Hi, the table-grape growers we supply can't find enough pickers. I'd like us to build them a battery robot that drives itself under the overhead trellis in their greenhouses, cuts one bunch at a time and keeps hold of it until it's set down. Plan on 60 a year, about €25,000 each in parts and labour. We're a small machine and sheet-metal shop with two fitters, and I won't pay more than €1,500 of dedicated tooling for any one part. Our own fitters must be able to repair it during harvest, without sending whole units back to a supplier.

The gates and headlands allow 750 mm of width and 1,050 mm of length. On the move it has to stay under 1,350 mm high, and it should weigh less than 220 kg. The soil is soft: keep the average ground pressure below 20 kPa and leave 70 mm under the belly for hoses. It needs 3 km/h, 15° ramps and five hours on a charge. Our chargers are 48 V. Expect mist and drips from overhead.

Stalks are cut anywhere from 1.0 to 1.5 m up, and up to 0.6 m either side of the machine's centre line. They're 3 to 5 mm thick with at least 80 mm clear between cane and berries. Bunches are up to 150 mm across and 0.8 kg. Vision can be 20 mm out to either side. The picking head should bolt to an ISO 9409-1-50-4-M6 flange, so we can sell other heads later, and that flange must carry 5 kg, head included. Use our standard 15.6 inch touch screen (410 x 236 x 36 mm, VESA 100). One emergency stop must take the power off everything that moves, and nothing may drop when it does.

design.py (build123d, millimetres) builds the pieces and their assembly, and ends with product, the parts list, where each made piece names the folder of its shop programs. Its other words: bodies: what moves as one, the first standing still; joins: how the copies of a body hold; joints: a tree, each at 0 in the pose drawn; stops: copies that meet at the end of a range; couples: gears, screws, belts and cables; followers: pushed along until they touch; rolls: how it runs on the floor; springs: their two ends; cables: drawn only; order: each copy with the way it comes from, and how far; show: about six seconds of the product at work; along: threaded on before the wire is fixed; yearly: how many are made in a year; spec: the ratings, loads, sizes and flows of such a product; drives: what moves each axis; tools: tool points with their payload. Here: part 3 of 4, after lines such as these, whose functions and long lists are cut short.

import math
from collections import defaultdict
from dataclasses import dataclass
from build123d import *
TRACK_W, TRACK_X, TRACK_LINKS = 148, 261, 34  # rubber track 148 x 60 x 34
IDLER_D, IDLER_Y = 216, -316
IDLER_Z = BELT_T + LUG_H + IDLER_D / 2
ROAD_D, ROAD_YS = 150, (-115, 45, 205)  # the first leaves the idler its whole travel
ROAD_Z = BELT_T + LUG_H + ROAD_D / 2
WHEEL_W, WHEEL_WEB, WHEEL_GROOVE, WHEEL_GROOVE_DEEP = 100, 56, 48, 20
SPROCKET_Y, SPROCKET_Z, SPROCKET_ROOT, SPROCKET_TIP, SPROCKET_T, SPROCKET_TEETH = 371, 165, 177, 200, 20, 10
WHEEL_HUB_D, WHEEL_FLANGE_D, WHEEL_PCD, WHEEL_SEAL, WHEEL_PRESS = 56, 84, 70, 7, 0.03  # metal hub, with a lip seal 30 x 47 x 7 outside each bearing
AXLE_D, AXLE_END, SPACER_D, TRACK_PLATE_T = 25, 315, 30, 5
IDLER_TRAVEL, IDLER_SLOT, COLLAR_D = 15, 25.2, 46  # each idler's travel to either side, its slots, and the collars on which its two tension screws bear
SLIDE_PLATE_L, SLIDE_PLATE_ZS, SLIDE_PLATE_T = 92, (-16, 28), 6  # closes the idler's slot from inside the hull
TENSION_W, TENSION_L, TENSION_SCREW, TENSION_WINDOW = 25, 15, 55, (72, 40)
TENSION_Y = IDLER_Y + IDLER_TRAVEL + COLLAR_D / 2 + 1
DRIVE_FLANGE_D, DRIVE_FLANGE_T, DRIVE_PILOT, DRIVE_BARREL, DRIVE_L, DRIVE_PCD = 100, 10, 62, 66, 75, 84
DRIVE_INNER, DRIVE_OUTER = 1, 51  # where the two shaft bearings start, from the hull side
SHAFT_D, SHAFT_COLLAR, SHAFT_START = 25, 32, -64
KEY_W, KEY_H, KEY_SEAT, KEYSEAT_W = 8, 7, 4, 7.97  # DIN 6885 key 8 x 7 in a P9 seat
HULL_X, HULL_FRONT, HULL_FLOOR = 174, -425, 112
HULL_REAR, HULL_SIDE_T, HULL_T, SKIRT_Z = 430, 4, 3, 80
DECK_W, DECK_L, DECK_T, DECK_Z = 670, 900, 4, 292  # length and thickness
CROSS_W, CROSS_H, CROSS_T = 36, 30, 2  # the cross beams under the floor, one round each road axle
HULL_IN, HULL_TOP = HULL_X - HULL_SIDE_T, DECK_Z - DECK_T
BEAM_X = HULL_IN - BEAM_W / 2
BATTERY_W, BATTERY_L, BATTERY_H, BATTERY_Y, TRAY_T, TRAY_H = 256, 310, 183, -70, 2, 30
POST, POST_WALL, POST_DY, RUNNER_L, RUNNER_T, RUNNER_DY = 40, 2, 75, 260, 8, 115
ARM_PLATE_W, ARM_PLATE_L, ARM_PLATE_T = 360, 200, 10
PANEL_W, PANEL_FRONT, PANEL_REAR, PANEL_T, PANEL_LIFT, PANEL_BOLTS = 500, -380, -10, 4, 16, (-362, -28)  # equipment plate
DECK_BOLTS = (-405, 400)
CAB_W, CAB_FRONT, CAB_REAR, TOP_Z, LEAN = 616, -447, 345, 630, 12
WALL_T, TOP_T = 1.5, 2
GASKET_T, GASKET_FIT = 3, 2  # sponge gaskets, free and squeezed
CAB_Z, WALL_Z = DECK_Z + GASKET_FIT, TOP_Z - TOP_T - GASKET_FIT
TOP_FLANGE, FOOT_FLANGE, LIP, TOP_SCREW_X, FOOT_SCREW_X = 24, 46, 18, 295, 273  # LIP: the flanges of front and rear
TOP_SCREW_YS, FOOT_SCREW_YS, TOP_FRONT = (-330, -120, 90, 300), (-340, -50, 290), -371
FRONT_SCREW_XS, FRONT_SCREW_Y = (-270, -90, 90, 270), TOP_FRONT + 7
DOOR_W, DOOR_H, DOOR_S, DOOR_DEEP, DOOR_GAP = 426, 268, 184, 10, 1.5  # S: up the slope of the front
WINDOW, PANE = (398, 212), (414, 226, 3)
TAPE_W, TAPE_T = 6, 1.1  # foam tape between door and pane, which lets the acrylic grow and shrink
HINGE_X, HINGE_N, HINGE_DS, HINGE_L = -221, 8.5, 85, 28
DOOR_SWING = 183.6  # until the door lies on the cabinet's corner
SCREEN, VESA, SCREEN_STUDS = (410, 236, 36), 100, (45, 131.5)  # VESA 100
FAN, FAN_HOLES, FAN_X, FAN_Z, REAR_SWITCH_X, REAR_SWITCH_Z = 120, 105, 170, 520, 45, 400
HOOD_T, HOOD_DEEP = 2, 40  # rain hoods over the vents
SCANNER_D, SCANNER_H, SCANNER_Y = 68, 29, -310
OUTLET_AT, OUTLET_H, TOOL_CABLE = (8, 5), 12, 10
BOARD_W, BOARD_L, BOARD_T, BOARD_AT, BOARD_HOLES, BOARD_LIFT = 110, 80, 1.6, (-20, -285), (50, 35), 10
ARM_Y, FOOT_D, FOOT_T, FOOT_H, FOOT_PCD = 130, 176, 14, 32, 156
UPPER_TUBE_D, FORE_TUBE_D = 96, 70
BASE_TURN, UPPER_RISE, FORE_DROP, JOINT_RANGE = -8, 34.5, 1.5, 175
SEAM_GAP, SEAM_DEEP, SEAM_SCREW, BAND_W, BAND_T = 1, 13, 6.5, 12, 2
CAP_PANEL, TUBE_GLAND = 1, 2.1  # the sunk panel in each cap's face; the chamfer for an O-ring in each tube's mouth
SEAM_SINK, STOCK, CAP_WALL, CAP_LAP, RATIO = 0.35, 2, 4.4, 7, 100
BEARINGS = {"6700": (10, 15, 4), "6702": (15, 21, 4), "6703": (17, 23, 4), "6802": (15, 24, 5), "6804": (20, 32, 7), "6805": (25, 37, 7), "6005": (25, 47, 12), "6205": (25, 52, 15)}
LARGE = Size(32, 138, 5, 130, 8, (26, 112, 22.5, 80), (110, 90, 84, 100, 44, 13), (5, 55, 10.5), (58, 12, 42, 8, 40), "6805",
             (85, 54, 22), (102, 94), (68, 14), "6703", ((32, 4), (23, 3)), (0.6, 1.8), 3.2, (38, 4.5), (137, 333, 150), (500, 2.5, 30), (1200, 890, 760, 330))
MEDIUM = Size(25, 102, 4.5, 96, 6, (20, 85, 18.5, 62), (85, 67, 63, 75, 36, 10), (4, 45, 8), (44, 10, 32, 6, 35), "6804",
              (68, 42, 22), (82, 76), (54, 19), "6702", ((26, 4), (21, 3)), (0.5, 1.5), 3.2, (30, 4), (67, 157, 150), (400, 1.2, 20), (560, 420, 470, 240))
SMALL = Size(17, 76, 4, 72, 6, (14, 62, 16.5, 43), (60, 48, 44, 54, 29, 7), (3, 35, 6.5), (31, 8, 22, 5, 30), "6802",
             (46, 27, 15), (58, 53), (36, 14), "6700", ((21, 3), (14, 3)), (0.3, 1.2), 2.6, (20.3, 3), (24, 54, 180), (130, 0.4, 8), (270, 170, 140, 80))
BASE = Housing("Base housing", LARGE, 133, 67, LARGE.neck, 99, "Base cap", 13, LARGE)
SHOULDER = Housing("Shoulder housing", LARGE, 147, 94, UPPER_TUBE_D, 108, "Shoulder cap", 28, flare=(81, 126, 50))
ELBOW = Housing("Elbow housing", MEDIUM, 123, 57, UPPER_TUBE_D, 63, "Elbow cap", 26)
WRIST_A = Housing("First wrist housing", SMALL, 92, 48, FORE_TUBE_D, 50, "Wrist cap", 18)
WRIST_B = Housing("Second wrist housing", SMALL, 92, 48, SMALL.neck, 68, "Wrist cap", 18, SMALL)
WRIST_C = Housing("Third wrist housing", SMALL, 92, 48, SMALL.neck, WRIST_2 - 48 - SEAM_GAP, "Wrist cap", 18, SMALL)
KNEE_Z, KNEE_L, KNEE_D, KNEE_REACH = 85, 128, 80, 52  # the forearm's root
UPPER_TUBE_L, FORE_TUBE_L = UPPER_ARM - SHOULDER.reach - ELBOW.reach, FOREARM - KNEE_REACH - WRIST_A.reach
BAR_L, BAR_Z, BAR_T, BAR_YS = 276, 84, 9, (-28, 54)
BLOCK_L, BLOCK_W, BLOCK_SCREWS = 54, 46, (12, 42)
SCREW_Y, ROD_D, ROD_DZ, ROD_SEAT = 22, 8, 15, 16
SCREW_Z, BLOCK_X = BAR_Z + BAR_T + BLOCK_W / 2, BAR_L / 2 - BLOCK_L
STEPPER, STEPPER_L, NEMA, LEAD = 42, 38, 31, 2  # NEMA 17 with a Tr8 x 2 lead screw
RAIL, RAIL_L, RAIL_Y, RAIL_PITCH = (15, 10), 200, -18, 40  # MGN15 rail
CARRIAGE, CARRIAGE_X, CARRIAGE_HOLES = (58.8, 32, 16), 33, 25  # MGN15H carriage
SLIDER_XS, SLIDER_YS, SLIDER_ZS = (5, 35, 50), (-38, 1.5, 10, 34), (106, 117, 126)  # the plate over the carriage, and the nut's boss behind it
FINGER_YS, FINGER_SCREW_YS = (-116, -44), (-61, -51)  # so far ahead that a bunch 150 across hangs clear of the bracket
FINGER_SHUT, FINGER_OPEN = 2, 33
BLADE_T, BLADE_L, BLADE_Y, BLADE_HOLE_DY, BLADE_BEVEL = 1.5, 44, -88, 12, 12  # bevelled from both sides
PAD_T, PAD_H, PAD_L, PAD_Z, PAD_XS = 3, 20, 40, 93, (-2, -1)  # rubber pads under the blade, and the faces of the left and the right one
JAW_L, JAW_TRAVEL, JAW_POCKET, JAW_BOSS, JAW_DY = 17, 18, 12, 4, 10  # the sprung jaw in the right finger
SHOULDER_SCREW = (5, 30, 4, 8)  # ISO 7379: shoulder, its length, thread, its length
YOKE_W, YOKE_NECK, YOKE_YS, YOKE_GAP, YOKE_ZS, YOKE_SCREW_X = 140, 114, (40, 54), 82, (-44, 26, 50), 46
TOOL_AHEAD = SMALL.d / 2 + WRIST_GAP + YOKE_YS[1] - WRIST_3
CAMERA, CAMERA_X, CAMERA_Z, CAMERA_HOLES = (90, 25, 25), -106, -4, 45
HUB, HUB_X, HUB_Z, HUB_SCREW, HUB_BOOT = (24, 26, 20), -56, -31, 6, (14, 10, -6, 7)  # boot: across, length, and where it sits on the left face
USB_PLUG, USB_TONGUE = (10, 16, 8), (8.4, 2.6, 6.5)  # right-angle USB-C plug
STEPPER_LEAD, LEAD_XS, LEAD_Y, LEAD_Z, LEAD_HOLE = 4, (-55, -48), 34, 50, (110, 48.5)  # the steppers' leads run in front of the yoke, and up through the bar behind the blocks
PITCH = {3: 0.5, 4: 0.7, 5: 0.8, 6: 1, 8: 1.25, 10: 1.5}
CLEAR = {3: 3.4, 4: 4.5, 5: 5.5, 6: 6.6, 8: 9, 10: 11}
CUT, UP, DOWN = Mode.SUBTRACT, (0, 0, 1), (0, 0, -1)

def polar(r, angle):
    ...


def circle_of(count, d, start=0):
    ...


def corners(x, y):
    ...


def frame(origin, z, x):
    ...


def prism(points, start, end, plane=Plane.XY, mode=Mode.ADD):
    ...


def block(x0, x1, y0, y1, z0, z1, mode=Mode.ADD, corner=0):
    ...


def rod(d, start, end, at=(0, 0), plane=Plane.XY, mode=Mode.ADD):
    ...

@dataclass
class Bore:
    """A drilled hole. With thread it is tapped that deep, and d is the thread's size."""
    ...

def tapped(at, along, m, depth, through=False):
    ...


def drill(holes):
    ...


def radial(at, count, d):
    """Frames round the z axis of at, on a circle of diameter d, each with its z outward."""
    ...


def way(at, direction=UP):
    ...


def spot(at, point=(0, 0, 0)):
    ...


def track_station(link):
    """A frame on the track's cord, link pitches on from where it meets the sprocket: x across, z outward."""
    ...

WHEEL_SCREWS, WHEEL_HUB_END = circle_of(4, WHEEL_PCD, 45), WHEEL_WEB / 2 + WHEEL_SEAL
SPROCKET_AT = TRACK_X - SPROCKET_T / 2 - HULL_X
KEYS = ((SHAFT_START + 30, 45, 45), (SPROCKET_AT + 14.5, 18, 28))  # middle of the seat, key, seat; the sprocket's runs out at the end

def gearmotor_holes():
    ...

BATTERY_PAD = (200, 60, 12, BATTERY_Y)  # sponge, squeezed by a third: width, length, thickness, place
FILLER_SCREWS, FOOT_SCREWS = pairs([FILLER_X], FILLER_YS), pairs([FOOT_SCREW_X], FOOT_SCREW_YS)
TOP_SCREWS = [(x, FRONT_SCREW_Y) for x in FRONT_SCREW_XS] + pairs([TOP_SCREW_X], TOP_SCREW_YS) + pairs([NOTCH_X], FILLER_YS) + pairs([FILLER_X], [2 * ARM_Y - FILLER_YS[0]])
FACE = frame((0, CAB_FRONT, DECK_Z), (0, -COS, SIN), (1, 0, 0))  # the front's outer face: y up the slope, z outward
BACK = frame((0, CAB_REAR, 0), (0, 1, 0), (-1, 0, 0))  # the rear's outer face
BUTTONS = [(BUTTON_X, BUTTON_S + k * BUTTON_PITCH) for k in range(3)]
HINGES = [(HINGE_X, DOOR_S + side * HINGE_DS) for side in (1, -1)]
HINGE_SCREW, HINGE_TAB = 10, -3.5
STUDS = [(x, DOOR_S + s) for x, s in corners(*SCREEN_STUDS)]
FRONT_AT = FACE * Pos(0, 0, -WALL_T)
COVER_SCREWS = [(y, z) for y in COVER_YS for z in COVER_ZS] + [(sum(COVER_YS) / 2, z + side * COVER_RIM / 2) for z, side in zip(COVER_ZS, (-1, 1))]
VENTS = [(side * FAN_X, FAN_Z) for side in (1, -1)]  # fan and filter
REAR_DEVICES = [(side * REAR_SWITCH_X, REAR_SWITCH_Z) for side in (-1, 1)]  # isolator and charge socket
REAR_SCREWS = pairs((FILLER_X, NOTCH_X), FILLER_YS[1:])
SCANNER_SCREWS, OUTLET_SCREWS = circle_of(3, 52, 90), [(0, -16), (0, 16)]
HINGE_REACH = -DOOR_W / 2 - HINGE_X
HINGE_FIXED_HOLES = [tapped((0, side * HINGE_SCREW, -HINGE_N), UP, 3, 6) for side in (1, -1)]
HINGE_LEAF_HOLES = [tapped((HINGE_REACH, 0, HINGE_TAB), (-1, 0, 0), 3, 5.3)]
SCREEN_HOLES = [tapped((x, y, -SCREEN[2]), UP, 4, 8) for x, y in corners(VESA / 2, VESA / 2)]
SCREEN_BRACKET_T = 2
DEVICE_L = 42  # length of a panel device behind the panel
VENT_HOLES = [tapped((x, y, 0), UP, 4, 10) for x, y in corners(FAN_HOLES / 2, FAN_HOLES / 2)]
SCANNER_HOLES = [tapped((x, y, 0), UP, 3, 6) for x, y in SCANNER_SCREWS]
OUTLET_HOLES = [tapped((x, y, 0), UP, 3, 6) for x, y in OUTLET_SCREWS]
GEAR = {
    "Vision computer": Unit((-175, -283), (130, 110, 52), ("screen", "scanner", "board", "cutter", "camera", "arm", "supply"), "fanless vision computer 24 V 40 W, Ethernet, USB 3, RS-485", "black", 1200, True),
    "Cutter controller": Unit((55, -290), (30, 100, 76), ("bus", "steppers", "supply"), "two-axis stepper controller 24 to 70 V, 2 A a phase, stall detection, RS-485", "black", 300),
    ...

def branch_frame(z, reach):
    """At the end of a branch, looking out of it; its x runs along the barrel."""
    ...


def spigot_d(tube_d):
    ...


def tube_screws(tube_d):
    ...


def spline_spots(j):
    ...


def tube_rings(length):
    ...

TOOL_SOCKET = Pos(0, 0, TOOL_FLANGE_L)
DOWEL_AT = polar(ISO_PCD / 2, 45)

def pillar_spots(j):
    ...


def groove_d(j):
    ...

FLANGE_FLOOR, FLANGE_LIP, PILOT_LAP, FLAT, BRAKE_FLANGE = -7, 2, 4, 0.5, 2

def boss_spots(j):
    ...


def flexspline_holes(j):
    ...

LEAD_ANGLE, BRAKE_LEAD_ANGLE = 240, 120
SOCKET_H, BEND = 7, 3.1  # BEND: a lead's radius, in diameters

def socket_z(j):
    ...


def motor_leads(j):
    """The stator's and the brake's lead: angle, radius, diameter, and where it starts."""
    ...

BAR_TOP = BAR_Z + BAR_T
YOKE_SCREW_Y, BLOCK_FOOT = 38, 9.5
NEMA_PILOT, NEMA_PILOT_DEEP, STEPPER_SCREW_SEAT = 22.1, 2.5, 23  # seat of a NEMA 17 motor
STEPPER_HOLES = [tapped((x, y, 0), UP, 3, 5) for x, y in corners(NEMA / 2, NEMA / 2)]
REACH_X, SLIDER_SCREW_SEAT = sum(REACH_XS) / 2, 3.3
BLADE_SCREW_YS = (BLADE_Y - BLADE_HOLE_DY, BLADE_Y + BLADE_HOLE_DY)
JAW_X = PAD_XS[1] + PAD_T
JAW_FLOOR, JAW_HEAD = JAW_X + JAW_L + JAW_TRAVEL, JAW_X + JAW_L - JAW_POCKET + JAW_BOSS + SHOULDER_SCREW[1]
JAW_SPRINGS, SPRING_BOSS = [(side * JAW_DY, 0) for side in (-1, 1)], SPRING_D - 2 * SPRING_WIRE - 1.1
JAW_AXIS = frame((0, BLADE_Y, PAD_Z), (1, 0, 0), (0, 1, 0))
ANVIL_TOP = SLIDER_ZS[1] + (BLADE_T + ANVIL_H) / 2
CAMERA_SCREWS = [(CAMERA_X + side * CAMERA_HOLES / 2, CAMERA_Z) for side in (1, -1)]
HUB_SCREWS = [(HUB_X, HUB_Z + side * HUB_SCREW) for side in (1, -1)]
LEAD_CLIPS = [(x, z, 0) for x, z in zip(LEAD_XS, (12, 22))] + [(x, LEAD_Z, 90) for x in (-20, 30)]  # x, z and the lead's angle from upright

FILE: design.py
YOKE_SCREW_SEAT = YOKE_YS[0] + 6


def make_camera_yoke():
    """Straddles the last wrist joint, props the bar from behind and holds the camera out to the left."""
    (front, back), (low, hip, neck), half, gap = YOKE_YS, YOKE_ZS, YOKE_W / 2, YOKE_GAP / 2
    end = CAMERA_X - CAMERA[0] / 2
    with BuildPart() as p:
        prism([(-half, low, 4), (-gap, low, 2), (-gap, gap, gap - 1), (gap, gap, gap - 1), (gap, low, 2), (half, low, 4), (half, hip, 12), (YOKE_NECK / 2 - 6, neck, 4),
               (YOKE_NECK / 2, BAR_Z), (-YOKE_NECK / 2, BAR_Z), (6 - YOKE_NECK / 2, neck, 4), (-half, hip, 12)], -back, -front, Plane.XZ)
        prism([(end, CAMERA_Z - 12, 4), (-half + 5, CAMERA_Z - 12), (-half + 5, CAMERA_Z + 12), (end, CAMERA_Z + 12, 4)], -back, -front, Plane.XZ)
        prism([(TOOL_AHEAD, BAR_Z), (TOOL_AHEAD, BAR_Z - 14), (front + 1, neck + 6), (front + 1, BAR_Z)], 5 - YOKE_NECK / 2, YOKE_NECK / 2 - 5, Plane.YZ)
        for side in (1, -1):
            rod(6, BAR_Z - 11, BAR_Z, (side * YOKE_SCREW_X, YOKE_SCREW_Y), mode=CUT)  # for inserts M5
        with Locations(*[Pos(x, LEAD_Y, z) * Rot(0, angle, 0) for x, z, angle in LEAD_CLIPS]):
            with Locations((0, (front - LEAD_Y - 3) / 2)):
                Box(STEPPER_LEAD + 3.4, front - LEAD_Y + 3, 5)
            Cylinder(STEPPER_LEAD / 2 + 0.2, 5, mode=CUT)
            with Locations((0, -2)):
                Box(STEPPER_LEAD - 0.8, 4, 5, mode=CUT)
        drill([Bore((x, back, z), (0, -1, 0), CLEAR[3], back - front, recess=(6.4, back - YOKE_SCREW_SEAT)) for x, z in CAMERA_SCREWS + HUB_SCREWS])
    return p.part


CAMERA_THREADS = [tapped((side * CAMERA_HOLES / 2, 0, 0), UP, 3, 5) for side in (1, -1)]  # two M3, 45 apart
HUB_THREADS = [tapped((0, side * HUB_SCREW, 0), UP, 3, 5) for side in (1, -1)]


def usb_section():
    return [(y, CAMERA[2] / 2 + z, 1.2) for y, z in corners(USB_TONGUE[0] / 2, USB_TONGUE[1] / 2)]


def make_camera():
    with BuildPart() as p:
        with BuildSketch():
            SlotOverall(CAMERA[0], CAMERA[1])
        extrude(amount=CAMERA[2])
        with BuildSketch(Plane.XY.offset(CAMERA[2])):
            SlotOverall(CAMERA[0] - 6, CAMERA[1] - 7)
        extrude(amount=-1, mode=CUT)
        prism(usb_section(), -CAMERA[0] / 2, USB_TONGUE[2] + 0.5 - CAMERA[0] / 2, Plane.YZ, CUT)
        drill(CAMERA_THREADS)
    return p.part


def make_usb_plug():
    """In the camera's frame; its lead leaves downward."""
    (out, long, wide), end = USB_PLUG, -CAMERA[0] / 2
    with BuildPart() as p:
        block(end - out, end, 6 - long, 6, (CAMERA[2] - wide) / 2, (CAMERA[2] + wide) / 2, corner=2)
        prism(usb_section(), end, end + USB_TONGUE[2], Plane.YZ)
    return p.part


def make_camera_window():
    with BuildPart() as p:
        with BuildSketch():
            SlotOverall(CAMERA[0] - 6, CAMERA[1] - 7)
        extrude(amount=1)
        for x, d in ((-32, 7), (-17, 8), (4, 6), (33, 8)):
            rod(d, 0.5, 1, (x, 0), mode=CUT)
    return p.part


def make_tool_hub():
    """The potted end of the tool cable, where it parts into the camera's lead and the steppers' two. It holds no electronics."""
    (x, y), (d, length, *at) = (HUB[0] / 2, HUB[1] / 2), HUB_BOOT
    with BuildPart() as p:
        block(-x, x, -y, y, 0, HUB[2], corner=1)
        rod(d, -x - length, 0, at, Plane.YZ)
        drill(HUB_THREADS)
    return p.part


# ---------------------------------------------------------------- where each copy sits, and the order of work
pieces, places, bodies = {}, defaultdict(list), defaultdict(list, chassis=[])
joins, joints, couples, followers, springs, drives, stops, cables, order = [], [], [], [], [], [], [], [], []
X, Y, Z = (1, 0, 0), (0, 1, 0), UP
SILVER, ORANGE, YELLOW, DARK = "#c9cbcc paint", "#e8962a paint", "#e9b83c paint", "#2f2c2a paint"
CABINET, BEIGE, FINGER = "#c3c6bf paint", "#cdbda5 plastic", "#f2560f plastic"
ALUMINIUM, LIGHT_SHEET, STEEL, SHEET = "aluminium 6061-T6", "aluminium 5052-H32", "mild steel S235", "steel DC01"


def made(name, material, finish):
    pieces[name] = {"folder": name.lower().replace(" ", "_"), "material": material, "finish": finish}
    return name


def bought(name, what, finish=None, material=None, grams=None, holes=(), **more):
    threads = [{"male": False, "d": h.d, "pitch": PITCH[h.d], "from": list(h.at), "to": list(Vector(h.at) + Vector(h.along) * h.thread)} for h in holes]
    entry = {"bought": what, "finish": finish, "material": material, "grams": grams, "threads": threads, **more}
    pieces[name] = {key: value for key, value in entry.items() if value}
    return name


def put(name, at, body="chassis"):
    places[name].append(at)
    bodies[body].append(copy := f"{name}-{len(places[name])}")
    return copy


def fit(steps, copies, direction, travel):
    copies = [copies] if isinstance(copies, str) else list(copies)
    steps.append({"put": copies, "from": list(direction), "travel": travel})
    return copies[0] if len(copies) == 1 else copies


def group(steps, name, inner, direction, travel):
    steps.append({"group": name, "steps": inner})
    fit(steps, "@" + name, direction, travel)


def join(kind, first, *others):
    joins.extend([first, other, kind] for other in others)


def screws(steps, kind, m, length, seats, body="chassis"):
    """Screws whose heads bear at the frames seats; those that come from one side share a step.
    Those of running gear, arm and tool go in with sealing thread locker, and those inside the joints are class 12.9 in zinc flake."""
    standard = {"Cap": "ISO4762", "Button": "ISO7380", "Sunk": "ISO10642", "Hex": "ISO4017"}[kind]
    name, sides = bought(f"{kind} screw M{m}x{length}", f"{standard} M{m}x{length}", "zinc steel"), defaultdict(list)
    for at in seats:
        sides[tuple(round(v, 3) + 0.0 for v in way(at))].append((put(name, at, body), way(at)))
    for copies in sides.values():
        fit(steps, [copy for copy, _ in copies], copies[0][1], length + 2)
    return [copy for copies in sides.values() for copy, _ in copies]


def seats(at, spots, z, down=False):
    return [at * Pos(x, y, z) * Rot(180 * down, 0, 0) for x, y in spots]


def bearing(number, at, inner_body, outer_body):
    what = ("extra thin ball bearing {}-2RS, {} x {} x {}".format(number, *BEARINGS[number]), "steel", "bearing steel 100Cr6") if number.startswith("67") else (f"BEARING {number}",)
    return [put(bought(f"Bearing {number} {part} ring", *what), at, body) for part, body in (("inner", inner_body), ("outer", outer_body))]


def lip_seal(name, bore, outside, width):
    return bought(name, f"radial shaft seal {bore:g} x {outside:g} x {width:g}", "black rubber", "rubber NBR")


def gasket(steps, name, at, stuck_on):
    """A self-adhesive gasket of closed-cell sponge, drawn at its free thickness from the face that it sticks on."""
    join("glue", stuck_on, fit(steps, put(made(name, "foam", "black rubber"), at), way(at), 10))


def pillars(steps, length, stud, ats, body="chassis"):
    name = bought(f"Pillar {length} stud {stud}", f"hexagon spacer M3 male-female, {length} long, stud {stud}", "brass", "brass C360", holes=[tapped((0, 0, length), DOWN, 3, 7)])
    pieces[name]["threads"].append({"male": True, "d": 3, "pitch": 0.5, "from": [0, 0, 0], "to": [0, 0, -stud]})
    return fit(steps, [put(name, at, body) for at in ats], way(ats[0]), 20)


def clinch_nuts(steps, sheet, ats):
    join("press", sheet, *fit(steps, [put(bought("Clinch nut", "CLINCH M5"), at) for at in ats], way(ats[0]), 6))


def hinge(name, on, moves, at, **more):
    joints.append({"name": name, "type": "hinge", "on": on, "moves": moves, "at": list(spot(at)), "axis": list(way(at)), **more})


def across(x, y, z, side=1):
    """A frame whose z runs across the vehicle, toward that side."""
    return frame((side * x, y, z), (side, 0, 0), Z)


SIDES = ((-1, "left"), (1, "right"))
FLAT_YZ, ABOUT = frame((0, 0, 0), X, Y), Rot(180, 0, 0)


def tension_line(side, k):
    """The axis of an idler's inner (0) or outer (1) tension screw; its z is the vehicle's y."""
    return frame((side * (HULL_X + TENSION_W / 2, AXLE_END - TRACK_PLATE_T / 2)[k], 0, IDLER_Z), Y, Z)


def tensioner(steps, name, side, k):
    line, screw = tension_line(side, k), []
    screws(screw, "Hex", 10, TENSION_SCREW, [line * Pos(0, 0, IDLER_Y + COLLAR_D / 2 + TENSION_SCREW)])
    fit(screw, put(bought("Nut M10", "ISO4032 M10"), line * Pos(0, 0, TENSION_Y + TENSION_L)), (0, -1, 0), 50)  # jams on the block
    steps.extend([{"group": name, "steps": screw}, {"put": [f"@{name}"], "path": [[0, 34, 0], [side * 40, 0, 0]]}])

def build_hull():
    tub = fit(order, put(made("Hull tub", STEEL, DARK), Pos(0, 0, HULL_FLOOR)), Z, 10)
    join("weld", tub, fit(order, put(made("Battery tray", STEEL, DARK), Pos(0, BATTERY_Y, HULL_FLOOR + HULL_T)), Z, 200))  # plug welds
    beams = fit(order, [put(made("Cross beam", STEEL, DARK), Pos(0, y, HULL_FLOOR - CROSS_H)) for y in ROAD_YS], DOWN, 40)
    join("weld", tub, *beams)  # stitch welds
    for side, _ in SIDES:
        wall = []
        plate = fit(wall, put(made("Hull side", STEEL, DARK), Pos(HULL_IN if side > 0 else -HULL_X, 0, 0) * FLAT_YZ), Z, 10)
        join("weld", plate, tub, *beams, fit(wall, put(made("Side beam", STEEL, DARK), Pos(side * BEAM_X, 0, HULL_TOP)), (-side, 0, 0), 40))
        join("weld", plate, fit(wall, put(made("Tension block", STEEL, DARK), tension_line(side, 0) * Pos(0, 0, TENSION_Y)), (side, 0, 0), 30))
        group(order, f"hull side {side}", wall, (side, 0, 0), 60)


def build_track_drive(side, name):
    body, out, at, steps = f"{name} sprocket", (side, 0, 0), across(HULL_X, SPROCKET_Y, SPROCKET_Z, side), []
    _, y, z = way(track_station(0))
    turning = frame(spot(at), out, (0, y, z))
    unit = "servo gearmotor 48 V 750 W 3000 rpm, right-angle planetary gearbox 30:1, hollow output, encoder, power-off brake"
    motor = [put(bought("Gearmotor", unit, "black", "steel", 7600, gearmotor_holes()), frame((side * HULL_IN, SPROCKET_Y, SPROCKET_Z), out, (0, -1, 0))),
             put(bought("Gearmotor output", unit, "steel", "steel", 800), turning * Pos(0, 0, -HULL_SIDE_T), body)]
    order.append({"put": motor, "path": [[-side * 35, 0, 0], [0, 0, 200]]})
    case = fit(steps, put(made("Drive housing", ALUMINIUM, "black anodised"), at), out, 10)
    outer = fit(steps, bearing("6205", at * Pos(0, 0, DRIVE_OUTER), body, "chassis"), out, 40)
    shaft = fit(steps, put(made("Drive shaft", "steel C45", "steel"), turning, body), out, 160)
    inner = fit(steps, bearing("6205", at * Pos(0, 0, DRIVE_INNER), body, "chassis"), (-side, 0, 0), 90)
    clip = put(bought("Circlip", "retaining ring DIN 471 25x1.2", "blackened steel", "spring steel", 2, flexible=True), at * Pos(0, 0, DRIVE_INNER - 1.2), body)
    steps.append({"put": [clip], "in_place": "opened"})
    seal = fit(steps, put(bought("Shaft seal", "radial shaft seal DIN 3760 32x52x7", "black rubber", "rubber NBR", 14), at * Pos(0, 0, DRIVE_L - 7)), out, 40)
    keys = fit(steps, [put(bought(f"Key {length}", f"parallel key DIN 6885 8x7x{length}", "steel", "steel C45"), turning * Pos(SHAFT_D / 2 - KEY_SEAT, 0, middle), body)
                       for middle, length, _ in KEYS], (0, y, z), 12)
    join("press", case, outer[1], inner[1], seal)
    join("press", shaft, outer[0], inner[0], *keys)
    group(order, f"{name} drive shaft", steps, out, 90)
    screws(order, "Cap", 8, 25, seats(at, circle_of(4, DRIVE_PCD, 45), DRIVE_FLANGE_T))
    sprocket = fit(order, put(made("Sprocket", "alloy steel 42CrMo4", DARK), turning * Pos(0, 0, SPROCKET_AT), body), out, 40)
    fit(order, put(bought("Shaft washer", "hardened shaft end washer 10.5 x 36 x 4, 350 HV", "zinc steel", "steel C45"), at * Pos(0, 0, SPROCKET_AT + SPROCKET_T), body), out, 20)
    screws(order, "Hex", 10, 20, [at * Pos(0, 0, SPROCKET_AT + SPROCKET_T + 4)], body)
    hinge(f"{name} track", "chassis", body, across(side * TRACK_X, SPROCKET_Y, SPROCKET_Z))
    drives.append({"joint": f"{name} track", "by": motor, "rated": 60, "peak": 120, "speed": 600, "brake": True})
    return sprocket


AXLES = [("idler", IDLER_Y, IDLER_Z), *((f"road wheel {k + 1}", y, ROAD_Z) for k, y in enumerate(ROAD_YS))]


def build_wheel(body, idler, at):
    out, back, width, steps = way(at), way(at, DOWN), BEARINGS["6005"][2], []
    hub = fit(steps, put(made("Wheel hub", ALUMINIUM, "black anodised"), at, body), out, 10)
    near = fit(steps, bearing("6005", at * Pos(0, 0, -WHEEL_WEB / 2), "chassis", body), back, 30)
    fit(steps, put(made("Bearing spacer", STEEL, "zinc steel"), at * Pos(0, 0, width - WHEEL_WEB / 2)), out, 60)
    far = fit(steps, bearing("6005", at * Pos(0, 0, WHEEL_WEB / 2 - width), "chassis", body), out, 30)
    seals = [fit(steps, put(lip_seal("Wheel seal", SPACER_D, BEARINGS["6005"][1], WHEEL_SEAL), end * Pos(0, 0, WHEEL_WEB / 2), body), way(end), 15) for end in (at, at * ABOUT)]
    join("press", hub, near[1], far[1], *seals)
    rim = fit(steps, put(made("Idler" if idler else "Road wheel", "acetal (POM)", "black plastic"), at, body), out, 90)
    screws(steps, "Cap", 6, 25, seats(at, WHEEL_SCREWS, -WHEEL_HUB_END, True), body)
    group(order, body, steps, out, 160)
    return rim


def build_wheels(side, name, sprocket):
    out, rims, steps = (side, 0, 0), [], []
    fit(steps, put(made("Idler axle", "hardened shaft steel", "zinc steel"), across(0, IDLER_Y, IDLER_Z, side)), out, 10)
    fit(steps, put(made("Slide plate", STEEL, "zinc steel"), Pos(HULL_IN - SLIDE_PLATE_T if side > 0 else -HULL_IN, IDLER_Y, IDLER_Z) * FLAT_YZ), (-side, 0, 0), 10)
    screws(steps, "Hex", 10, 25, [across(HULL_IN - SLIDE_PLATE_T, IDLER_Y, IDLER_Z, side) * ABOUT])
    order.extend([{"group": f"{name} idler axle", "steps": steps}, {"put": [f"@{name} idler axle"], "path": [[-side * 185, 0, 0], [0, 0, 200]]}])
    for label, y, z in AXLES:
        body, idler = f"{name} {label}", label == "idler"
        fit(order, put(made("Idler spacer" if idler else "Inner spacer", STEEL, "zinc steel"), across(HULL_X, y, z, side)), out, 160)
        if idler:
            tensioner(order, f"{name} inner tensioner", side, 0)
        rims.append((body, build_wheel(body, idler, across(TRACK_X, y, z, side))))
        fit(order, put(made("Idler bush" if idler else "Outer spacer", STEEL, "zinc steel"), across(AXLE_END, y, z, side) * ABOUT), out, 40)
        hinge(body, "chassis", body, across(side * TRACK_X, y, z))
    track = put(bought("Track", "rubber track 148 x 60 x 34 with steel cords and inserts", "#33302d rubber", "rubber NR", 8200), Pos(side * TRACK_X, 0, 0))
    order.append({"put": [track], "in_place": "wound"})  # an endless track, levered over the wheels with the idler slid back
    couples.extend({"follows": body, "drive": f"{name} track", "between": [rim, sprocket], "belt": track} for body, rim in rims)
    steps = []
    plate = fit(steps, put(made("Track plate", STEEL, DARK), Pos(AXLE_END if side > 0 else -AXLE_END - TRACK_PLATE_T, 0, 0) * FLAT_YZ), out, 10)
    join("weld", plate, fit(steps, put("Tension block", tension_line(side, 1) * Pos(0, 0, TENSION_Y)), out, 30))
    tensioner(steps, f"{name} outer tensioner", side, 1)
    group(order, f"{name} track plate", steps, out, 50)
    ends = [across(AXLE_END + TRACK_PLATE_T, y, ROAD_Z, side) for y in ROAD_YS]
    fit(order, [put(bought("Washer M10", "ISO7089 M10"), at) for at in ends], out, 20)
    screws(order, "Hex", 10, 25, [at * Pos(0, 0, 2) for at in ends])
    end = across(AXLE_END + TRACK_PLATE_T, IDLER_Y, IDLER_Z, side)
    fit(order, put("Shaft washer", end), out, 20)
    screws(order, "Hex", 10, 25, [end * Pos(0, 0, 4)])


BATTERY_AT = Pos(0, BATTERY_Y, HULL_FLOOR + HULL_T + TRAY_T)


def build_chassis():
    build_hull()
    sprockets = [build_track_drive(side, name) for side, name in SIDES]
    fit(order, [put(made("Axle", "hardened shaft steel", "zinc steel"), across(0, y, ROAD_Z)) for y in ROAD_YS], X, 520)
    for (side, name), sprocket in zip(SIDES, sprockets):
        build_wheels(side, name, sprocket)
    fit(order, put(bought("Battery", "LiFePO4 battery pack 48 V 40 Ah with protection board (BMS) and thermistor", "dark blue plastic", "ABS", 20000), BATTERY_AT), Z, 200)
    steps = []
    deck = fit(steps, put(made("Deck", LIGHT_SHEET, YELLOW), Pos(0, 0, HULL_TOP)), Z, 10)
    clinch_nuts(steps, deck, seats(Pos(0, 0, HULL_TOP), FOOT_SCREWS, 0, True))
    group(order, "deck", steps, Z, 60)
    screws(order, "Button", 8, 12, seats(Pos(0, 0, DECK_Z), [(side * BEAM_X, y) for side in (1, -1) for y in DECK_BOLTS], 0))


def build_arm_frame():
    steps = []
    plate = fit(steps, put(made("Arm plate", STEEL, DARK), Pos(0, ARM_Y, WALL_Z - ARM_PLATE_T)), Z, 10)
    for side, _ in SIDES:
        posts = fit(steps, [put(made("Frame post", STEEL, DARK), Pos(side * BEAM_X, ARM_Y + y, DECK_Z + RUNNER_T)) for y in (-POST_DY, POST_DY)], DOWN, 20)
        join("weld", plate, *posts)
        join("weld", fit(steps, put(made("Frame runner", STEEL, DARK), Pos(side * BEAM_X, ARM_Y, DECK_Z)), DOWN, 20), *posts)
    join("press", plate, *fit(steps, [put(bought("Dowel 6x20", "ISO2338 6x20"), Pos(x, ARM_Y + y, WALL_Z - 10)) for x, y in circle_of(2, FOOT_PCD)], Z, 15))
    group(order, "arm frame", steps, Z, 60)
    screws(order, "Cap", 8, 20, seats(Pos(0, ARM_Y, DECK_Z), corners(BEAM_X, RUNNER_DY), RUNNER_T))


BOARD = Pos(*BOARD_AT, DECK_Z + PANEL_LIFT + PANEL_T + BOARD_LIFT)


def build_gear():
    bolts, floor, steps = [(side * BEAM_X, y) for side in (1, -1) for y in PANEL_BOLTS], DECK_Z + PANEL_LIFT, []
    fit(order, [put(made("Plate spacer", ALUMINIUM, "aluminium"), Pos(x, y, DECK_Z)) for x, y in bolts], Z, 20)
    plate = fit(steps, put(made("Equipment plate", LIGHT_SHEET, "aluminium"), Pos(0, 0, floor)), Z, 10)
    join("glue", plate, fit(steps, put(made("Battery pad", "foam", "black rubber"), Pos(0, BATTERY_PAD[3], floor)), DOWN, 10))
    group(order, "equipment plate", steps, Z, 60)
    screws(order, "Cap", 8, 35, seats(Pos(0, 0, floor), bolts, PANEL_T))
    fit(order, [put(bought(name, u.bought, u.finish, "aluminium" if u.fins else "PC-ABS V0", u.grams), Pos(*u.at, u.floor)) for name, u in GEAR.items()], Z, 120)
    screws(order, "Button", 4, 6, [Pos(x, y, u.floor + 2) for u in GEAR.values() for x, y in u.screws])
    pillars(order, BOARD_LIFT, 6, seats(BOARD, corners(*BOARD_HOLES), -BOARD_LIFT))
    fit(order, put(made("Interface board", "FR4", "green"), BOARD), Z, 30)
    screws(order, "Button", 3, 6, seats(BOARD, corners(*BOARD_HOLES), BOARD_T))


def panel_unit(steps, name, what, finish, grams, at):
    bought(name, what, finish, "PC", grams, threads=[{"male": True, "d": 22, "pitch": 1, "from": [0, 0, 0], "to": [0, 0, -22]}])
    fit(steps, put(name, at), way(at), DEVICE_L + 5)
    bought("Panel nut", "panel nut M22 x 1", "black plastic", "PA6", 3, threads=[{"male": False, "d": 22, "pitch": 1, "from": [0, 0, 0], "to": [0, 0, 4]}])
    fit(steps, put("Panel nut", at * Pos(0, 0, -WALL_T - 4)), way(at, DOWN), DEVICE_L + 5)


SCREEN_AT = FACE * Pos(0, DOOR_S, -WALL_T - GASKET_FIT)
FAN_AT = BACK * Pos(*VENTS[0], -WALL_T) * Rot(180, 0, 0)


def build_door(steps, front):
    inside, door, out = FACE * Pos(0, DOOR_S, DOOR_GAP + DOOR_DEEP - WALL_T), [], way(FACE)
    leaf = fit(door, put(made("Screen door", SHEET, "#cfd2d2 paint"), inside, "door"), out, 10)
    for x, s in HINGES:
        at = FACE * Pos(x, s, HINGE_N)
        pair = [put(bought("Hinge block", "cabinet hinge 28 mm, 190 degrees", "black", "zinc", 14, HINGE_FIXED_HOLES), at),
                put(bought("Hinge leaf", "cabinet hinge 28 mm, 190 degrees", "black", "zinc", 6, HINGE_LEAF_HOLES), at, "door")]
        fit(door, pair, (-1, 0, 0), 20)
        screws(door, "Button", 3, 6, [at * frame((HINGE_REACH + WALL_T, 0, HINGE_TAB), X, Z)], "door")
    catch = put(bought("Magnet", "MAGNET 10x10"), FACE * Pos(DOOR_W / 2 - 14, DOOR_S - DOOR_H / 2 + 11, 0), "door")
    tape = put(bought("Pane tape", f"double-sided acrylic foam tape {TAPE_W} x {TAPE_T}", "grey rubber", "foam"), inside * Pos(0, 0, -TAPE_T), "door")
    join("glue", leaf, *fit(door, [tape, catch], way(FACE, DOWN), 20))
    join("glue", tape, fit(door, put(made("Door pane", "acrylic", "clear"), inside * Pos(0, 0, -TAPE_T - PANE[2]), "door"), way(FACE, DOWN), 20))
    group(steps, "door", door, out, 30)
    screws(steps, "Button", 3, 6, seats(FACE, [(x, s + side * HINGE_SCREW) for x, s in HINGES for side in (1, -1)], -WALL_T, True))
    hinge("screen door", "chassis", "door", FACE * frame((HINGE_X, DOOR_S, HINGE_N), (0, -1, 0), X), range=[0, DOOR_SWING], holds_by=[catch, front])
    stops.extend([{"joint": "screen door", "at": 0, "between": [catch, front]}, {"joint": "screen door", "at": DOOR_SWING, "between": [leaf, front]}])


def build_cabinet():
    steps, back = [], way(FACE, DOWN)
    front = fit(steps, put(made("Cabinet front", SHEET, CABINET), FRONT_AT), Z, 10)
    clinch_nuts(steps, front, seats(Pos(0, FRONT_SCREW_Y, WALL_Z), [(x, 0) for x in FRONT_SCREW_XS], -WALL_T, True))
    walls = []
    for side, name in SIDES:
        nuts = []
        walls.append(fit(nuts, put(made(f"{name.title()} wall", SHEET, CABINET), Pos(CAB_W / 2 - WALL_T if side > 0 else -CAB_W / 2, 0, 0) * FLAT_YZ), Z, 10))
        clinch_nuts(nuts, walls[-1], seats(Pos(0, 0, WALL_Z), [(side * TOP_SCREW_X, y) for y in TOP_SCREW_YS], -WALL_T, True))
        if side > 0:
            clinch_nuts(nuts, walls[-1], [frame((CAB_W / 2 - WALL_T, y, z), (-1, 0, 0), Z) for y, z in COVER_SCREWS])
        group(steps, f"{name} wall", nuts, (side, 0, 0), 80)
    join("weld", front, *walls)  # TIG all along, the flanges' corners too, and ground flush
    nuts = []
    rear = fit(nuts, put(made("Cabinet rear", SHEET, CABINET), BACK * Pos(0, 0, -WALL_T)), Y, 10)
    clinch_nuts(nuts, rear, seats(Pos(0, 0, WALL_Z), REAR_SCREWS, -WALL_T, True))
    group(steps, "rear wall", nuts, Y, 40)
    join("weld", rear, *walls)
    join("press", front, *fit(steps, [put(bought("Stud M4x10", "STUD M4x10"), at) for at in seats(FACE, STUDS, 0, True)], way(FACE), 15))
    build_door(steps, front)
    gasket(steps, "Screen gasket", FRONT_AT * Pos(0, DOOR_S, 0) * ABOUT, front)
    screen, behind = [], SCREEN_AT * Pos(0, 0, -SCREEN[2] - SCREEN_BRACKET_T)
    fit(screen, put(bought("Screen", "touch monitor 15.6 inch 24 V 15 W, sealed front, VESA 100", "#4b4f4e plastic", "aluminium", 2600, SCREEN_HOLES), SCREEN_AT), back, 10)
    fit(screen, put(made("Screen bracket", SHEET, "zinc steel"), behind), back, 50)
    screws(screen, "Button", 4, 8, seats(behind, corners(VESA / 2, VESA / 2), 0, True))
    group(steps, "screen", screen, back, 120)
    steps.append({"put": [put(bought("Nut M4", "ISO4032 M4"), at) for at in seats(FACE, STUDS, -WALL_T - SCREEN_BRACKET_T, True)], "path": [[120 * v for v in back], [0, 0, 400]]})
    for (x, s), *device in zip(BUTTONS, ("Stop button", "Cycle button", "Reset button"),
                               ("emergency stop 22 mm, 40 mm mushroom, two break contacts 24 V 3 A", "push button 22 mm 24 V 3 A", "lit push button 22 mm 24 V 3 A"),
                               ("#b3261a plastic", "#c2481c plastic", "#e0a31e plastic"), (60, 35, 35)):
        panel_unit(steps, *device, FACE * Pos(x, s, 0))
    panel_unit(steps, "Isolator", "battery isolator switch 60 V 100 A", "red plastic", 180, BACK * Pos(*REAR_DEVICES[0], 0))
    panel_unit(steps, "Charge socket", "charge socket 60 V 20 A with cap", "black plastic", 50, BACK * Pos(*REAR_DEVICES[1], 0))
    holes = corners(FAN_HOLES / 2, FAN_HOLES / 2)
    fit(steps, put(bought("Fan", "fan 120 x 25, 24 V 4 W", "black plastic", "PBT-GF30", 160, VENT_HOLES), FAN_AT), (0, -1, 0), 40)
    fit(steps, put(bought("Air filter", "filter grille 120 with mat", "black plastic", "ABS", 70, VENT_HOLES), BACK * Pos(*VENTS[1], -WALL_T) * Rot(180, 0, 0)), (0, -1, 0), 40)
    fit(steps, [put(bought("Rain hood", "rain hood for a 120 mm vent, with foam seal", "light grey plastic", "ASA", 70), BACK * Pos(*vent, 0)) for vent in VENTS], Y, 20)
    screws(steps, "Button", 4, 12, [at for vent in VENTS for at in seats(BACK * Pos(*vent, 0), holes, HOOD_T)])
    gasket(order, "Deck gasket", Pos(0, 0, DECK_Z), "Deck-1")
    group(order, "cabinet", steps, Z, 400)
    screws(order, "Button", 5, 10, seats(Pos(0, 0, CAB_Z), FOOT_SCREWS, WALL_T))
    gasket(order, "Top gasket", Pos(0, 0, WALL_Z), front)
    steps, top, scanner, outlet = [], Pos(0, 0, TOP_Z - TOP_T), Pos(0, SCANNER_Y, TOP_Z), Pos(*OUTLET_AT, TOP_Z)
    fit(steps, put(made("Cabinet top", LIGHT_SHEET, YELLOW), top), Z, 10)
    fit(steps, [put(bought("Scanner", "2D laser scanner 360 degrees, 24 V 3 W, Ethernet, with base seal", "black plastic", "PC", 190, SCANNER_HOLES), scanner),
                put(bought("Cable outlet", "sealed right-angle bulkhead plug M23, hybrid: USB 3 and eight cores 2 A", "black plastic", "PA6", 90, OUTLET_HOLES), outlet)], Z, 30)
    screws(steps, "Button", 3, 6, seats(scanner, SCANNER_SCREWS, -TOP_T, True) + seats(outlet, OUTLET_SCREWS, -TOP_T, True))
    group(order, "top", steps, Z, 40)
    fit(order, put(made("Top filler", LIGHT_SHEET, YELLOW), top), Z, 20)
    screws(order, "Button", 5, 10, seats(top, TOP_SCREWS + FILLER_SCREWS, TOP_T))
    gasket(order, "Cover gasket", Pos(CAB_W / 2, 0, 0) * FLAT_YZ, walls[1])
    fit(order, put(made("Side cover", SHEET, CABINET), Pos(CAB_W / 2 + GASKET_FIT, 0, 0) * FLAT_YZ), X, 20)
    bought("Thumb screw", "slotted thumb screw M5x8, 28 mm head", "black", "stainless steel 304", 18, threads=[{"male": True, "d": 5, "pitch": 0.8, "from": [0, 0, 0], "to": [0, 0, -8]}])
    heads = [across(CAB_W / 2 + GASKET_FIT + WALL_T, y, z) for y, z in COVER_SCREWS]
    fit(order, [put("Thumb screw", at) for at in heads[:2]], X, 15)
    screws(order, "Button", 5, 10, heads[2:])


# The arm's frames. J: a joint's housing; O: its output, turned as the next piece is.
GAP = Pos(0, 0, SEAM_GAP)
end_of = lambda h: branch_frame(h.branch_z, h.reach)
FOOT = Pos(0, ARM_Y, WALL_Z)
O1 = FOOT * Pos(0, 0, FOOT_H) * GAP
J1 = O1 * Rot(0, 0, BASE_TURN)
O2 = J1 * end_of(BASE) * GAP
J2 = O2 * Rot(0, 0, UPPER_RISE - 90)
UPPER = J2 * end_of(SHOULDER)
J3 = UPPER * Pos(0, 0, UPPER_TUBE_L) * ABOUT * end_of(ELBOW).inverse()
O3 = J3 * Rot(0, 0, FORE_DROP - UPPER_RISE)
KNEE = O3 * GAP.inverse() * ABOUT
FORE = KNEE * branch_frame(KNEE_Z, KNEE_REACH)
J4 = FORE * Pos(0, 0, FORE_TUBE_L) * ABOUT * end_of(WRIST_A).inverse()
O4 = J4 * Rot(0, 0, 90 + FORE_DROP)
J5 = O4 * (end_of(WRIST_B) * GAP).inverse()
O5 = J5 * Rot(0, 0, 90)
J6 = O5 * (end_of(WRIST_C) * GAP).inverse()
O6 = J6 * Rot(0, 0, -90)
TOOL_FACE = O6 * (TOOL_SOCKET * GAP).inverse()
FORWARD = frame((0, 0, 0), (0, -1, 0), X)
MOUNT = TOOL_FACE * FORWARD
TOOL = MOUNT * Pos(0, -TOOL_AHEAD, 0)


def build_joint(name, h, at, out, body, output_body, drawn):
    """One joint module, built on the bench, without its cap. drawn: its angle from the middle of its range."""
    j, size, rotor_body, rear, front = h.size, h.size.gear, f"{name} rotor", way(at), way(at, DOWN)
    (watts, holding, amps), (roller_g, gear_g, motor_g, brake_g), (rotor_seal, shaft_seal) = j.ratings, j.grams, j.seals
    motor, gear = f"frameless servo motor {j.motor[0]} x {j.motor[2]}, 48 V {watts} W", f"strain wave reducer size {size}, 100:1, component set"
    roller, holder = f"crossed roller bearing {j.roller[0]} x {j.roller[1]} x {j.roller[2]}, sealed", f"power-off brake 24 V {holding} N m"
    can, spindle, reducer, flange_steps, tail_steps, steps = [], [], [], [], [], []
    case = fit(can, put(made(f"Motor housing {size}", ALUMINIUM, "aluminium"), at, body), rear, 10)
    first = fit(can, bearing(j.bearing, at * Pos(0, 0, j.z_bearing), rotor_body, body), rear, 60)
    stator = fit(can, put(bought(f"Stator {size}", motor, "copper", "steel", 0.75 * motor_g), at, body), rear, 40)
    shaft = fit(spindle, put(made(f"Rotor shaft {size}", "steel C45", "steel"), at, rotor_body), rear, 10)
    rotor = fit(spindle, put(bought(f"Rotor {size}", motor, "blackened steel", "steel", 0.25 * motor_g), at, rotor_body), rear, 70)
    second = fit(spindle, bearing(j.bearing, at * Pos(0, 0, j.z_plate - 2), rotor_body, body), rear, 50)
    group(can, f"{name} rotor", spindle, rear, 70)
    spring = f"wave washer for bearing {j.bearing}, {j.washer[0]} thick, free height {j.washer[1]}"
    fit(can, put(bought(f"Wave washer {size}", spring, "blackened steel", "spring steel", flexible=True), at * Pos(0, 0, j.z_plate - 2 + BEARINGS[j.bearing][2]), body), rear, 35)
    end_plate = fit(can, put(made(f"End plate {size}", ALUMINIUM, "aluminium"), at, body), rear, 45)
    fit(can, [put(bought(f"Brake {size}", holder, "zinc steel", "steel", 0.9 * brake_g), at, body),
              put(bought(f"Brake disc {size}", holder, "blackened steel", "steel", 0.1 * brake_g), at, rotor_body)], rear, 35)
    sleeve = bought(f"Lead bush {size}", f"silicone sleeve {j.lead[1]:g} x 0.5", "white rubber", "silicone")
    join("glue", end_plate, fit(can, put(sleeve, at * Pos(*polar(j.lead[0], LEAD_ANGLE), 0), body), rear, 35))
    pillars(can, j.z_spider - j.z_brake - BRAKE_FLANGE, 15, seats(at, pillar_spots(j), j.z_brake + BRAKE_FLANGE), body)
    ring_in = fit(can, put(bought(f"Rotor encoder {size}", f"magnetic encoder ring, incremental, press-fit hub, bore {j.ring_bore} H6", "black", "steel"), at, rotor_body), rear, 20)
    # Both seals turn their lips to the gear, and keep its grease from motor, brake and encoders
    outer_seal = fit(can, put(lip_seal(f"Rotor seal {size}", j.shaft, *rotor_seal), at * Pos(0, 0, j.z_bearing - 0.5) * ABOUT, body), front, 25)
    wave = fit(reducer, put(bought(f"Wave generator {size}", gear, "steel", "steel", 0.25 * gear_g), at, rotor_body), front, 10)
    inner_seal = fit(reducer, put(lip_seal(f"Hollow shaft seal {size}", j.tube, *shaft_seal), at * Pos(0, 0, j.z_spline - 0.5) * ABOUT, rotor_body), front, 10)
    _, flexspline = fit(reducer, [put(bought(f"Circular spline {size}", gear, "blackened steel", "steel", 0.5 * gear_g), at, body),
                                  put(bought(f"Flexspline {size}", gear, "steel", "steel", 0.25 * gear_g, flexspline_holes(j)), out, output_body)], front, 30)
    group(can, f"{name} gear", reducer, front, 30)
    fit(steps, put(made(h.name, "aluminium A356", SILVER), at, body), rear, 10)
    group(steps, f"{name} motor", can, rear, h.length)
    fit(steps, [put(bought(f"Roller outer ring {size}", roller, "steel", "steel", 0.5 * roller_g), at, body),
                put(bought(f"Roller inner ring {size}", roller, "steel", "steel", 0.5 * roller_g), out, output_body)], front, 35)
    screws(steps, "Cap", *j.spline_screw[:2], seats(at, spline_spots(j), j.spline_screw[2], True), body)
    hub = fit(flange_steps, put(made(f"Output flange {size}", "aluminium 7075-T6", "aluminium"), out, output_body), rear, 10)
    tube = fit(flange_steps, put(made(f"Hollow shaft {size}", "stainless steel 304", "steel"), out, output_body), rear, 40)
    group(steps, f"{name} flange", flange_steps, front, j.z_drive + 10)
    screws(steps, "Cap", *j.boss[3:], seats(out, boss_spots(j), FLANGE_FLOOR, True), output_body)
    ring_out = fit(steps, put(bought(f"Output encoder {size}", f"magnetic encoder ring, absolute 19 bit, press-fit hub, bore {j.tube} H6", "black", "steel"), out, output_body), rear, 40)
    spider = fit(tail_steps, put(made(f"Bearing spider {size}", ALUMINIUM, "aluminium"), at * Pos(0, 0, j.z_spider), body), rear, 10)
    third = fit(tail_steps, bearing(j.tail, at * Pos(0, 0, j.z_spider), output_body, body), rear, 10)
    group(steps, f"{name} spider", tail_steps, rear, 40)
    drive = f"ring servo drive 48 V {amps} A peak with two encoder heads and brake output" + ", 25 A fuse in its outlet" * (j is MEDIUM)
    fit(steps, put(bought(f"Joint drive {size}", drive, "green", "FR4", 3 * size), at, body), rear, 40)
    pillars(steps, round(h.length + h.cap_l - CAP_WALL - j.z_drive - BOARD_T), 10, seats(at, pillar_spots(j), j.z_drive + BOARD_T), body)
    join("glue", case, stator)
    join("glue", shaft, rotor, wave)
    join("glue", tube, hub)
    join("press", case, first[1], outer_seal)
    join("press", wave, inner_seal)
    join("press", spider, third[1])
    join("press", shaft, first[0], second[0], ring_in)  # both encoder rings and the spider pull off again, so that the joint can be opened
    join("press", tube, ring_out, third[0])
    hinge(name, *((output_body, body) if name in ("base", "shoulder") else (body, output_body)), at, range=[-JOINT_RANGE - drawn, JOINT_RANGE - drawn])
    hinge(rotor_body, body, rotor_body, at)
    couples.append({"follows": rotor_body, "drive": name, "ratio": RATIO if name in ("base", "shoulder") else -RATIO, "between": [wave, flexspline], "unit": True})
    drives.append({"joint": name, "by": [stator, rotor], "rated": j.torque[0], "peak": j.torque[1], "speed": j.torque[2], "brake": True})
    for (angle, r, d, start), finish in zip(motor_leads(j), ("black rubber", "red rubber")):
        cable(d, on(body, at * Rot(0, 0, angle), (r, 0, start), (r, 0, socket_z(j)), (r, BEND * d, socket_z(j))), finish)
    return steps


def close_cap(steps, name, h, at, body):
    """A cap goes on once the wires from both neighbours are plugged into the drive under it."""
    j, lid = h.size, []
    fit(lid, put(made(h.cap, ALUMINIUM, ORANGE), at * Pos(0, 0, h.length), body), way(at), 10)
    lid.append({"put": [put(bought(f"Cap seal {j.gear}", f"ORING {groove_d(j):g}x1.5", material="rubber NBR"), at * Pos(0, 0, h.length - 3.5), body)], "in_place": "opened"})
    group(steps, f"{name} cap", lid, way(at), h.cap_l + CAP_LAP + 5)
    screws(steps, "Sunk", 3, 8, seats(at, pillar_spots(j), h.length + h.cap_l - CAP_PANEL - 0.04), body)


def close_seam(steps, j, out, body):
    """Radial screws into the output flange, and the band over them."""
    end = out * GAP.inverse()
    screws(steps, "Sunk", 4, 10, radial(end * Pos(0, 0, -SEAM_SCREW), j.seam_screws, j.neck - 3 - 2 * SEAM_SINK - 0.04), body)
    # The band waits on the neck while the joint is put in, and is then rolled over the screws
    steps.append({"put": [put(made(f"Seam band {j.gear}", "rubber EPDM", "black rubber"), end * Pos(0, 0, -BAND_W), body)], "in_place": "wound"})


def tube_seal(steps, at, d, body):
    """An O-ring on a spigot, against its shoulder; at lies in the tube's mouth, looking in."""
    seal = bought(f"Tube seal {d}", f"ORING {spigot_d(d):g}x1.5", material="rubber NBR")
    steps.append({"put": [put(seal, at * Pos(0, 0, 0.75), body)], "in_place": "opened"})


def tube_end(steps, at, d, body):
    screws(steps, "Sunk", 4, 10, radial(at, tube_screws(d), d - 2 * SEAM_SINK - 0.04), body)


STRAPS = {  # diameter, width, place, body, what it goes round
    "Upper arm strap": (UPPER_TUBE_D, 16, UPPER * Pos(0, 0, 30) * Rot(0, 0, 85), "upper arm", "Upper arm tube-1"),
    "Forearm strap": (FORE_TUBE_D, 16, FORE * Pos(0, 0, 130) * Rot(0, 0, 40), "forearm", "Forearm tube-1"),
    "Wrist strap": (SMALL.d, 6, J5 * Pos(0, 0, 90.5) * Rot(0, 0, 85), "wrist link 1", "Second wrist housing-1"),
}

def build_arm():
    fit(order, put(made("Arm foot", ALUMINIUM, "#a8a39c paint"), FOOT), Z, 30)
    screws(order, "Cap", 8, 25, seats(FOOT, circle_of(4, FOOT_PCD, 45), FOOT_T))
    turret, arm = build_joint("base", BASE, J1, O1, "turret", "chassis", BASE_TURN), []
    group(arm, "base joint", turret, Z, 10)
    group(arm, "shoulder joint", build_joint("shoulder", SHOULDER, J2, O2, "upper arm", "turret", UPPER_RISE - 90), way(J2), 40)
    close_seam(arm, LARGE, O2, "turret")
    group(order, "shoulder", arm, Z, 40)
    close_seam(order, LARGE, O1, "chassis")
    close_cap(order, "base", BASE, J1, "turret")
    near, far = tube_rings(UPPER_TUBE_L)
    tube_seal(order, UPPER, UPPER_TUBE_D, "upper arm")
    fit(order, put(made("Upper arm tube", ALUMINIUM, SILVER), UPPER, "upper arm"), way(UPPER), 40)
    tube_end(order, UPPER * near, UPPER_TUBE_D, "upper arm")
    elbow = build_joint("elbow", ELBOW, J3, O3, "upper arm", "forearm", 180 + FORE_DROP - UPPER_RISE)
    tube_seal(elbow, J3 * end_of(ELBOW), UPPER_TUBE_D, "upper arm")
    group(order, "elbow joint", elbow, way(UPPER), 40)
    tube_end(order, UPPER * far, UPPER_TUBE_D, "upper arm")
    close_cap(order, "shoulder", SHOULDER, J2, "upper arm")
    fit(order, put(made("Forearm root", "aluminium A356", SILVER), KNEE, "forearm"), way(KNEE), 40)
    close_seam(order, MEDIUM, O3, "forearm")
    near, far = tube_rings(FORE_TUBE_L)
    tube_seal(order, FORE, FORE_TUBE_D, "forearm")
    fit(order, put(made("Forearm tube", ALUMINIUM, SILVER), FORE, "forearm"), way(FORE), 40)
    tube_end(order, FORE * near, FORE_TUBE_D, "forearm")
    wrist = []
    group(wrist, "wrist 1 joint", build_joint("wrist 1", WRIST_A, J4, O4, "forearm", "wrist link 1", 0), Z, 10)
    group(wrist, "wrist 2 joint", build_joint("wrist 2", WRIST_B, J5, O5, "wrist link 1", "wrist link 2", 0), way(J4, DOWN), 30)
    close_seam(wrist, SMALL, O4, "wrist link 1")
    group(wrist, "wrist 3 joint", build_joint("wrist 3", WRIST_C, J6, O6, "wrist link 2", "tool", 0), way(J5, DOWN), 30)
    close_seam(wrist, SMALL, O5, "wrist link 2")
    close_cap(wrist, "wrist 2", WRIST_B, J5, "wrist link 1")
    close_cap(wrist, "wrist 3", WRIST_C, J6, "wrist link 2")
    face = fit(wrist, put(made("Tool flange", ALUMINIUM, "#c8bfae paint"), TOOL_FACE, "tool"), way(J6, DOWN), 30)
    close_seam(wrist, SMALL, O6, "tool")
    join("press", face, fit(wrist, put(bought("Dowel 6x16", "ISO2338 6x16"), TOOL_FACE * Pos(*DOWEL_AT, -8), "tool"), way(J6, DOWN), 20))
    tube_seal(wrist, J4 * end_of(WRIST_A), FORE_TUBE_D, "forearm")
    group(order, "wrist", wrist, way(FORE), 40)
    tube_end(order, FORE * far, FORE_TUBE_D, "forearm")
    close_cap(order, "elbow", ELBOW, J3, "upper arm")
    close_cap(order, "wrist 1", WRIST_A, J4, "forearm")
    for name, (d, _, at, body, link) in STRAPS.items():
        order.append({"put": [strap := put(bought(name, f"hook-and-loop cable strap for {d} mm", "black", "webbing", 8), at, body)], "in_place": "wound"})
        join("tie", strap, link)


def insert_m4(steps, host, ats, body):
    join("press", host, *fit(steps, [put(bought("Insert M4", "INSERT M4x8"), at, body) for at in ats], way(ats[0]), 20))


def glue_pad(steps, host, at, body):
    pad = fit(steps, put(made("Finger pad", "rubber NBR", "#6b6238 rubber"), at, body), way(at), 10)
    join("glue", host, pad)
    return pad


def build_clamp(steps, holder):
    """The sprung jaw in the right finger. The left pad, or the stalk between the two, pushes it back."""
    axis, jaw_steps, floor = TOOL * JAW_AXIS, [], JAW_X + JAW_L - JAW_POCKET
    coils = fit(steps, [put(made("Clamp spring", "stainless steel 304", "steel"), at, "right jaw") for at in seats(axis, JAW_SPRINGS, floor)], way(axis, DOWN), 35)
    springs.extend({"copy": coil, "from": ["clamp", list(spot(axis, (*at, floor)))], "to": ["right jaw", list(spot(axis, (*at, JAW_FLOOR)))]} for coil, at in zip(coils, JAW_SPRINGS))
    jaw = fit(jaw_steps, put(made("Clamp jaw", "PA12", FINGER), axis * Pos(0, 0, JAW_X), "clamp"), way(axis), 10)
    insert_m4(jaw_steps, jaw, seats(axis, JAW_SPRINGS, floor + JAW_BOSS), "clamp")
    pad = glue_pad(jaw_steps, jaw, axis * Pos(0, 0, JAW_X) * ABOUT, "clamp")
    group(steps, "clamp", jaw_steps, way(axis, DOWN), 25)
    d, length, m, thread = SHOULDER_SCREW
    bought("Shoulder screw", f"shoulder screw ISO 7379 {d} x {length}, M{m}", "steel", "stainless steel 304",
           threads=[{"male": True, "d": m, "pitch": PITCH[m], "from": [0, 0, -length], "to": [0, 0, -length - thread]}])
    guides = fit(steps, [put("Shoulder screw", at, "clamp") for at in seats(axis, JAW_SPRINGS, JAW_HEAD)], way(axis), 45)
    joints.append({"name": "clamp", "type": "slide", "on": "right jaw", "moves": "clamp", "at": list(spot(axis, (0, 0, JAW_X + JAW_L))), "axis": list(way(axis)), "range": [0, JAW_TRAVEL]})
    stops.extend({"joint": "clamp", "at": end, "between": [copy, holder]} for end, copy in ((0, guides[0]), (JAW_TRAVEL, jaw)))
    followers.append({"joint": "clamp", "between": [pad, "Finger pad-1"], "toward": -1})


def build_finger(side, name):
    """Slider, nut and finger, with the anvil on the left and the blade on the right."""
    body, steps, tip, out, up, top = f"{name} jaw", [], [], way(TOOL, (side, 0, 0)), way(TOOL), SLIDER_ZS[1]
    at, fixings, edge = TOOL * across(SLIDER_XS[1], SCREW_Y, SCREW_Z, side), [(side * REACH_X, y) for y in FINGER_SCREW_YS], [(side * REACH_X, y) for y in BLADE_SCREW_YS]
    carrier = fit(steps, put(made(f"{name.title()} slider", ALUMINIUM, "#5d5245 anodised"), TOOL, body), up, 10)
    nut = fit(steps, put(bought("Lead nut", LEAD_SET, "bronze", "phosphor bronze", 22), at, body), out, 40)
    join("press", carrier, nut)
    grip = fit(tip, put(made(f"{name.title()} finger", "PA12", FINGER), TOOL, body), up, 10)
    insert_m4(tip, grip, seats(TOOL, fixings, SLIDER_ZS[0]), body)
    if side < 0:
        glue_pad(tip, grip, TOOL * JAW_AXIS * Pos(0, 0, PAD_XS[0] - PAD_T), body)
    else:
        build_clamp(tip, grip)
    group(steps, f"{name} finger", tip, way(TOOL, DOWN), 20)
    screws(steps, "Cap", 4, 16, seats(TOOL, fixings, top), body)
    if side < 0:
        fit(steps, put(made("Anvil", "PA12", "#6b6238 plastic"), TOOL, body), up, 10)
        screws(steps, "Button", 4, 12, seats(TOOL, edge, ANVIL_TOP), body)
    else:
        fit(steps, put(made("Blade", "stainless steel 420", "steel"), TOOL * Pos(0, BLADE_Y, top), body), up, 10)
        screws(steps, "Button", 4, 10, seats(TOOL, edge, top + BLADE_T), body)
    joints.append({"name": f"{name} finger", "type": "slide", "on": "tool", "moves": body, "at": list(spot(TOOL, (side * CARRIAGE_X, RAIL_Y, BAR_TOP + RAIL[1]))), "axis": list(out),
                   "range": [-FINGER_SHUT, FINGER_OPEN]})
    return steps, nut


LEAD_SET = "stepper actuator NEMA 17 x 38, 1.7 A 0.4 N m, with lead screw Tr8x2 and nut"


def build_finger_drive(side, name, nut):
    steps, at, out = [], TOOL * across(BLOCK_X, SCREW_Y, SCREW_Z, side), way(TOOL, (side, 0, 0))
    case = fit(steps, put(made("Side block", ALUMINIUM, "aluminium"), at, "tool"), out, 10)
    motor = [put(bought("Stepper", LEAD_SET, "black", "steel", 280, STEPPER_HOLES), at * Pos(0, 0, BLOCK_L) * Rot(0, 0, 90 + 90 * side), "tool"),
             put(bought("Lead screw", LEAD_SET, "steel", "stainless steel 304", 60), at * Pos(0, 0, 1 - BLOCK_X), f"{name} screw")]
    fit(steps, motor, out, 150)
    screws(steps, "Cap", 3, 35, seats(at, corners(NEMA / 2, NEMA / 2), STEPPER_SCREW_SEAT, True), "tool")
    hinge(f"{name} screw", "tool", f"{name} screw", at)
    couples.append({"follows": f"{name} screw", "drive": f"{name} finger", "ratio": -360 / LEAD, "between": [motor[1], nut], "unit": True})
    drives.append({"joint": f"{name} finger", "by": motor, "rated": 300, "peak": 440, "speed": 30, "brake": False})  # it cuts at 5 mm/s; the screw locks itself
    return steps, case
